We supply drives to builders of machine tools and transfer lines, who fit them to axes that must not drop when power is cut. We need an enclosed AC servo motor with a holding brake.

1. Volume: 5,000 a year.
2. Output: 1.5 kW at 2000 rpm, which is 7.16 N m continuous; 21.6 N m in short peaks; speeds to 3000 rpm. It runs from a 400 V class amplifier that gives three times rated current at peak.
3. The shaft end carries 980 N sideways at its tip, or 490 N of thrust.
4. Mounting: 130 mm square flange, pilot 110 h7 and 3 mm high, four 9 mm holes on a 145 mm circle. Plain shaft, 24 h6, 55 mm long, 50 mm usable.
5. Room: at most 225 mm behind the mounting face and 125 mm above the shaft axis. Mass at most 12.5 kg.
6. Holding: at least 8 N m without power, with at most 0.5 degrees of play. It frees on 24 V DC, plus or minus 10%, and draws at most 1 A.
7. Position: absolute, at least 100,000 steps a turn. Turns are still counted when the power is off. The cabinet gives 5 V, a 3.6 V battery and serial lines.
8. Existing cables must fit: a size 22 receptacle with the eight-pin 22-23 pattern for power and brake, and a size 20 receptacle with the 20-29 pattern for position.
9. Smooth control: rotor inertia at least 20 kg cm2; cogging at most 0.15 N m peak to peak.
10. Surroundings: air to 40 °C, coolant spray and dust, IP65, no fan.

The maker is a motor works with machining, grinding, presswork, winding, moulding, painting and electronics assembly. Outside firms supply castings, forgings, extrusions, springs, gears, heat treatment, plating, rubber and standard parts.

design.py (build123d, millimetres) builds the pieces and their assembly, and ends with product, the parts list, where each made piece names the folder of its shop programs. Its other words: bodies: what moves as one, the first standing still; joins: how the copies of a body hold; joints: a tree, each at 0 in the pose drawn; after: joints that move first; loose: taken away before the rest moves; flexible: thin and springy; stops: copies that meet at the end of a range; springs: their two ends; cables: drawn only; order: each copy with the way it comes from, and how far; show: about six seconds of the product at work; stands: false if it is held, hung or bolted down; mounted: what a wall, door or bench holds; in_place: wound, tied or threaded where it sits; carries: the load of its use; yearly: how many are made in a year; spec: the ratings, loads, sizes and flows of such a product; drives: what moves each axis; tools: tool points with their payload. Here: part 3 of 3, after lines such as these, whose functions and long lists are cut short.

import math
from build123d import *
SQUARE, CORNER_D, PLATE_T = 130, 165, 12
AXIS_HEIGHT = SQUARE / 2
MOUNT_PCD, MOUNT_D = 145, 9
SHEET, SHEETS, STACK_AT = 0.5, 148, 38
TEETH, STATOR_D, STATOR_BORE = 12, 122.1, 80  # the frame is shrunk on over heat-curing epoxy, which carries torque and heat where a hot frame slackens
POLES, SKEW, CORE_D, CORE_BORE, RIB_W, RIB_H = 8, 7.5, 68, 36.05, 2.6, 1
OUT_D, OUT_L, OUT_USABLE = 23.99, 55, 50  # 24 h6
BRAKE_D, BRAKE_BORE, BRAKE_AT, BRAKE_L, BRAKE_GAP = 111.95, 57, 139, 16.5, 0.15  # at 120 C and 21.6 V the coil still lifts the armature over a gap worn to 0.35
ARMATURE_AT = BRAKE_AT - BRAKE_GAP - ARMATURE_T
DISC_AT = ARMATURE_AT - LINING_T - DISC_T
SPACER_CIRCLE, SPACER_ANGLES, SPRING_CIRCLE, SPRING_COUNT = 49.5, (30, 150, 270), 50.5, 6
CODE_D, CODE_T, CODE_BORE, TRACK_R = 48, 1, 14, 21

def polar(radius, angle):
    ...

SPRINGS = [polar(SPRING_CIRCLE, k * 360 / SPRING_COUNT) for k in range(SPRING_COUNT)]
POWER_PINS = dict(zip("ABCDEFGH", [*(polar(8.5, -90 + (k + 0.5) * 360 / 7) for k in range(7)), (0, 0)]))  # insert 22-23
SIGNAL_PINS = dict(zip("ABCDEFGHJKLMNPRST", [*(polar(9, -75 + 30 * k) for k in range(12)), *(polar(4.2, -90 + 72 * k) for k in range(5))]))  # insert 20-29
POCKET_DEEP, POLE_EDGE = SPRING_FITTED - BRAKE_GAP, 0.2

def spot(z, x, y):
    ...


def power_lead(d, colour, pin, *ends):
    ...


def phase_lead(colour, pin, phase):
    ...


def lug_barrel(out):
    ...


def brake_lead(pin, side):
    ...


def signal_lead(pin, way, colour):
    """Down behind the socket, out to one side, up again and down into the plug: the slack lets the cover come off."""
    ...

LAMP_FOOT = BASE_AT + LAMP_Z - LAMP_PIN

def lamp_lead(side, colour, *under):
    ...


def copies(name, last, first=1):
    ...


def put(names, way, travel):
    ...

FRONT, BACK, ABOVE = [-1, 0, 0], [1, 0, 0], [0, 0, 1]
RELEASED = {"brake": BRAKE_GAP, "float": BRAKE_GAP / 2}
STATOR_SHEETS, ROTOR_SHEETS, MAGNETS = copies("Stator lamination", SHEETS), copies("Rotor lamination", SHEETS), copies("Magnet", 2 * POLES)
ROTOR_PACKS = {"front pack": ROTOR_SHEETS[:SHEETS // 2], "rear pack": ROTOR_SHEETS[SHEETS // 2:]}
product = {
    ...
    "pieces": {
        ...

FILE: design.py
        "Rating label": {"bought": "self-adhesive polyester label 46 x 26", "material": "PET", "finish": "white plastic", "grams": 0.2},
        "Packing sleeve": {"bought": "polyethylene sleeve for a 24 mm shaft", "material": "LDPE", "finish": "clear", "grams": 0.8},
        "Rubber band": {"bought": "rubber band", "material": "rubber NR", "finish": "#c9a23a rubber", "grams": 1},
    },
    "bodies": {
        "stator": ["Frame-1"],
        "rotor": ["Shaft-1", "Rotor key-1", *ROTOR_SHEETS, *copies("Balance plate", 2), *MAGNETS, "Retaining band-1", "Front bearing inner-1", "Front circlip-1", "Rear bearing inner-1",
                  "Hub key-1", "Brake hub-1", "Hub circlip-1", "Coupling disc-1", "Encoder shaft-1", *copies("Encoder bearing inner", 2), "Inner spacer-1", "Disc hub-1", "Code disc-1", "Turn magnet-1",
                  "Hub screw-1"],
        "disc": ["Friction disc-1", *copies("Brake lining", 2)],
        "armature": ["Armature-1"],
        "packing": ["Packing sleeve-1", "Rubber band-1"],
    },
    "joins": [
        *([a, b, "glue"] for stack in (STATOR_SHEETS, ROTOR_SHEETS) for a, b in zip(stack, stack[1:])),  # bonding varnish
        *([name, "Frame-1", "press"] for name in STATOR_SHEETS),
        ["Stator dowel-1", "Frame-1", "press"],
        ["Lead bush-1", "Frame-1", "glue"],
        *([name, "Shaft-1", "glue"] for name in ROTOR_SHEETS),  # retaining compound takes up the key's play
        *([f"Tooth insulator-{end * TEETH + k}", STATOR_SHEETS[-end], "glue"] for end in (0, 1) for k in range(1, TEETH + 1)),  # impregnating varnish
        *([name, STATOR_SHEETS[SHEETS // 2], "glue"] for name in copies("Slot liner", TEETH)),
        *([name, "Winding board-1", "glue"] for name in copies("Tooth insulator", 2 * TEETH, TEETH + 1)),
        *([f"Coil-{k}", f"Tooth insulator-{end * TEETH + k}", "tie"] for end in (0, 1) for k in range(1, TEETH + 1)),
        *([name, "Winding board-1", "solder"] for name in copies("Coil", TEETH)),
        *([name, ROTOR_SHEETS[SHEETS // 4 + k // POLES * SHEETS // 2], "glue"] for k, name in enumerate(MAGNETS)),
        *(["Retaining band-1", name, "glue"] for name in MAGNETS),
        *([name, "Shaft-1", "press"] for name in (*copies("Balance plate", 2), "Front bearing inner-1", "Rear bearing inner-1")),
        ["Oil seal-1", "Front flange-1", "press"],
        ["Brake coil-1", "Brake body-1", "glue"],
        ["Brake dowel-1", "Brake body-1", "press"],
        *([name, "Friction disc-1", "glue"] for name in copies("Brake lining", 2)),  # phenolic adhesive, cured hot under pressure
        *([name, "Encoder base-1", "glue"] for name in copies("Encoder bearing outer", 2)),
        *([name, "Encoder shaft-1", "press"] for name in copies("Encoder bearing inner", 2)),
        ["Code disc-1", "Disc hub-1", "glue"],
        ["Turn magnet-1", "Disc hub-1", "glue"],
        ["Lamp-1", "Encoder base-1", "glue"],
        ["Collimator-1", "Encoder base-1", "glue"],
        *([name, "Encoder base-1", "press"] for name in copies("Board dowel", 2)),
        ["Detector-1", "Encoder board-1", "solder"],
        ["Board socket-1", "Encoder board-1", "solder"],
        ["Harness plug-1", "Board socket-1", "press"],  # the plug has a latch, which is not drawn
        *([name, "Encoder cover-1", "press"] for name in copies("Insert", 8)),
        ["Rating label-1", "Frame-1", "glue"],
        ["Rubber band-1", "Packing sleeve-1", "tie"],
    ],
    "joints": [
        {"name": "shaft", "type": "hinge", "on": "stator", "moves": "rotor", "at": [0, 0, AXIS_HEIGHT], "axis": BACK, "after": RELEASED},
        {"name": "brake", "type": "slide", "on": "stator", "moves": "armature", "at": [ARMATURE_AT, 0, AXIS_HEIGHT], "axis": BACK, "range": [0, BRAKE_GAP]},
        {"name": "float", "type": "slide", "on": "rotor", "moves": "disc", "at": [DISC_AT, 0, AXIS_HEIGHT], "axis": BACK, "range": [0, BRAKE_GAP], "after": {"brake": BRAKE_GAP}},
        {"name": "unpack", "type": "slide", "on": "rotor", "moves": "packing", "at": [-OUT_L, 0, AXIS_HEIGHT], "axis": FRONT, "range": [0, 60], "loose": True},
    ],
    "stops": [{"joint": "brake", "at": 0, "between": ["Armature-1", "Brake lining-2"]}, {"joint": "brake", "at": BRAKE_GAP, "between": ["Armature-1", "Brake body-1"]},
              {"joint": "float", "at": 0, "between": ["Brake lining-1", "Brake plate-1"]}, {"joint": "float", "at": BRAKE_GAP, "between": ["Brake lining-2", "Armature-1"]}],
    "springs": [{"copy": f"Brake spring-{k + 1}", "from": ["stator", list(spot(BRAKE_AT + POCKET_DEEP, *at))], "to": ["armature", list(spot(BRAKE_AT - BRAKE_GAP, *at))]} for k, at in enumerate(SPRINGS)],
    "drives": [
        {"joint": "shaft", "by": ["Coil-1", "Magnet-1"], "rated": 7.16, "peak": 21.6, "speed": 3000 * 6, "brake": True},
    ],
    "tools": [{"on": "Shaft-1", "at": [-OUT_L, 0, AXIS_HEIGHT], "payload_kg": 100}],
    # Supply rails, all from the amplifier's cabinet, which also holds the breaker, the overload trip, the stop button, the contactor, the brake's fuse, relay and surge absorber and the battery:
    #   phases: 400 V class, 4.4 A rated, 13.2 A peak; power pins A, B, C; 0.75 mm2 leads to the winding board, and by its tracks to coils 1, 3, 2; four coils in series a phase, in star
    #   earth: power pin D, which is bonded to its shell; 0.75 mm2 lead to the lug on a bare pad of the frame; the box stands on four more
    #   brake: 24 V DC, 0.8 A; power pins G, H; 0.3 mm2 leads to the brake coil. The stop button opens this rail and the phases, and the springs grip
    #   encoder: 5 V, 0.15 A on pins S, R; battery 3.6 V, 0.01 mA on F, for the turn count only; serial pairs on C, D and A, B; shield on N; harness to the board's socket
    #   lamp: up to 18 mA from the board's driver, which the detector regulates, by two leads
    "cables": [
        phase_lead("red", "A", 0), phase_lead("white", "B", 2), phase_lead("black", "C", 1),
        power_lead(2, "green", "D", lug_barrel(6.2), lug_barrel(0)),
        brake_lead("G", 1.5), brake_lead("H", -1.5),
        *(signal_lead(pin, way, colour) for way, (pin, colour) in enumerate(zip("FRSDNCBA", ("orange", "black", "red", "violet", "grey", "blue", "green", "yellow")))),
        lamp_lead(1, "red", spot(LAMP_FOOT - 1.2, -TRACK_R - 1, 0.5)), lamp_lead(-1, "black"),
    ],
    "order": [
        # the stator is stacked to its height, at most one sheet under and never over, so that its snap ring goes in
        {"group": "wound stator", "steps": [
            {"put": STATOR_SHEETS[:1]}, *(put(name, BACK, 5) for name in STATOR_SHEETS[1:]),
            put(copies("Tooth insulator", TEETH), FRONT, 10), put(copies("Tooth insulator", 2 * TEETH, TEETH + 1), BACK, 10), put(copies("Slot liner", TEETH), BACK, 90),
            {"put": copies("Coil", TEETH), "in_place": "wound"}, put("Winding board-1", BACK, 10)]},
        # each half of the rotor's core is stacked on a keyed mandrel to its height, at most one sheet over and never under, and baked to one pack
        *({"group": pack, "steps": [{"put": sheets[:1]}, *(put(name, BACK, 5) for name in sheets[1:])]} for pack, sheets in ROTOR_PACKS.items()),
        {"group": "flange", "steps": [
            {"put": ["Front flange-1"]}, put(["Front bearing inner-1", "Front bearing outer-1"], BACK, 20), put("Bearing keeper-1", BACK, 5), put(copies("Keeper screw", 4), BACK, 15),
            put("Frame O-ring-1", BACK, 10)]},
        {"group": "rotor and flange", "steps": [
            {"put": ["Shaft-1"]}, put("Balance plate-1", BACK, 130), put("Rotor key-1", ABOVE, 15), *(put(f"@{pack}", BACK, 130) for pack in ROTOR_PACKS), put("Balance plate-2", BACK, 55),
            *(put(name, [0, *polar(1, k * 360 / POLES)], 15) for k, name in enumerate(MAGNETS)), {"put": ["Retaining band-1"], "in_place": "wound"},
            put("@flange", FRONT, 85), put("Front circlip-1", FRONT, 65), put("Oil seal-1", FRONT, 65),
            put("Hub key-1", ABOVE, 10), put("Brake hub-1", BACK, 45), put("Hub circlip-1", BACK, 25), put(["Rear bearing inner-1", "Rear bearing outer-1"], BACK, 25)]},
        {"group": "lined disc", "steps": [{"put": ["Friction disc-1"]}, put("Brake lining-1", FRONT, 5), put("Brake lining-2", BACK, 5)]},
        # the spacers are ground to the armature and lined disc as measured; a splined mandrel in the body's bore centres the disc while the plate is screwed down
        {"group": "brake", "steps": [
            {"put": ["Brake body-1"]}, put("Brake dowel-1", BACK, 10), put("Brake coil-1", FRONT, 15), put(copies("Brake spring", SPRING_COUNT), FRONT, 15), put("Armature-1", FRONT, 10),
            put(copies("Brake spacer", 3), FRONT, 10), put("@lined disc", FRONT, 10), put("Brake plate-1", FRONT, 10), put(copies("Plate screw", 3), FRONT, 25)]},
        {"group": "housing", "steps": [
            {"put": ["Brake housing-1"]}, put("Wave washer-1", FRONT, 40), put("@brake", FRONT, 40), put(copies("Sealing washer", 3), BACK, 5), put(copies("Brake screw", 3), BACK, 20),
            put("Frame O-ring-2", FRONT, 10)]},
        {"group": "board", "steps": [{"put": ["Encoder board-1"]}, put("Detector-1", FRONT, 5), put("Board socket-1", BACK, 5)]},
        {"group": "encoder receptacle", "steps": [{"put": ["Encoder receptacle-1", *copies("Encoder contact", len(SIGNAL_PINS))]}]},

        {"group": "cover", "steps": [
            {"put": ["Encoder cover-1"]}, put(copies("Insert", 4), FRONT, 10), put(copies("Insert", 8, 5), ABOVE, 10), put("Encoder receptacle gasket-1", ABOVE, 10),
            put("@encoder receptacle", ABOVE, 15), put(copies("Tower screw", 4), ABOVE, 25)]},
        # the disc is centred on the finished, turning spindle to 0.002 under a microscope, and the zero is written into the controller
        {"group": "encoder", "steps": [
            {"put": ["Encoder base-1"]}, put(copies("Board dowel", 2), BACK, 10), put(["Encoder bearing inner-1", "Encoder bearing outer-1"], BACK, 20), put("Encoder shaft-1", FRONT, 40),
            put(["Inner spacer-1", "Outer spacer-1"], BACK, 20), put("Encoder wave washer-1", BACK, 20), put(["Encoder bearing inner-2", "Encoder bearing outer-2"], BACK, 20),
            put("Lamp-1", BACK, 20), put("Collimator-1", BACK, 10), put("Disc hub-1", BACK, 10), put("Hub screw-1", BACK, 10), put("Code disc-1", BACK, 15), put("Turn magnet-1", BACK, 10),
            put("@board", BACK, 10), put(copies("Board screw", 3), BACK, 10), put("Harness plug-1", ABOVE, 20),
            put("Cover O-ring-1", BACK, 30), put("@cover", BACK, 35), put(copies("Cover screw", 4), FRONT, 15), put("Base O-ring-1", FRONT, 10)]},
        {"group": "power receptacle", "steps": [{"put": ["Power receptacle-1", *copies("Power contact", len(POWER_PINS))]}]},
        {"put": ["Frame-1"]}, put("Stator dowel-1", ABOVE, 10), put("@wound stator", BACK, 105), put("Stator ring-1", BACK, 20), put("Lead bush-1", ABOVE, 5),
        # the housing goes on with 24 V on the brake: the rear bearing pilots it, then the free disc finds the hub's teeth, then the spigot enters
        put("@rotor and flange", FRONT, 155), put("@housing", BACK, 45), put(copies("Tie bolt", 4), BACK, 165),
        put("Coupling disc-1", BACK, 10), put("@encoder", BACK, 15), put(copies("Base screw", 4), BACK, 50),
        put("Earth lug-1", ABOVE, 5), put("Earth screw-1", ABOVE, 10), put("Box gasket-1", ABOVE, 10), put("Connector box-1", ABOVE, 10), put("Power receptacle gasket-1", ABOVE, 5),
        put("@power receptacle", ABOVE, 15), put(copies("Box screw", 4), ABOVE, 50),
        put("Rating label-1", [0, 1, 0], 5), put("Packing sleeve-1", FRONT, 55), {"put": ["Rubber band-1"], "in_place": "wound"},
    ],
    "show": [
        {"move": {"unpack": 60}, "seconds": 1},
        {"move": RELEASED, "seconds": 0.5},
        {"move": {"shaft": 1080}, "seconds": 2.5},
        {"move": {"shaft": 720}, "seconds": 1.5},
        {"move": {"brake": 0, "float": 0}, "seconds": 0.5},
    ],
    "stands": False,
    "mounted": ["Front flange-1"],
    "carries": [{"on": ["Shaft-1"], "newtons": 980}],
    "spec": {"size": [None, SQUARE, 176], "grams": 11000, "volts": 400, "watts": 1500, "ip": 65, "mates": [["Front flange-1", f"PCD {MOUNT_PCD}"]],
             "loads": [{"on": "Shaft-1", "newtons": 980, "way": [0, 0, -1], "at": [-OUT_L, 0, AXIS_HEIGHT]}, {"on": "Shaft-1", "newtons": 490, "way": BACK, "at": [-OUT_L, 0, AXIS_HEIGHT]},
                       {"joint": "shaft", "newton_metres": 21.6}]},
}
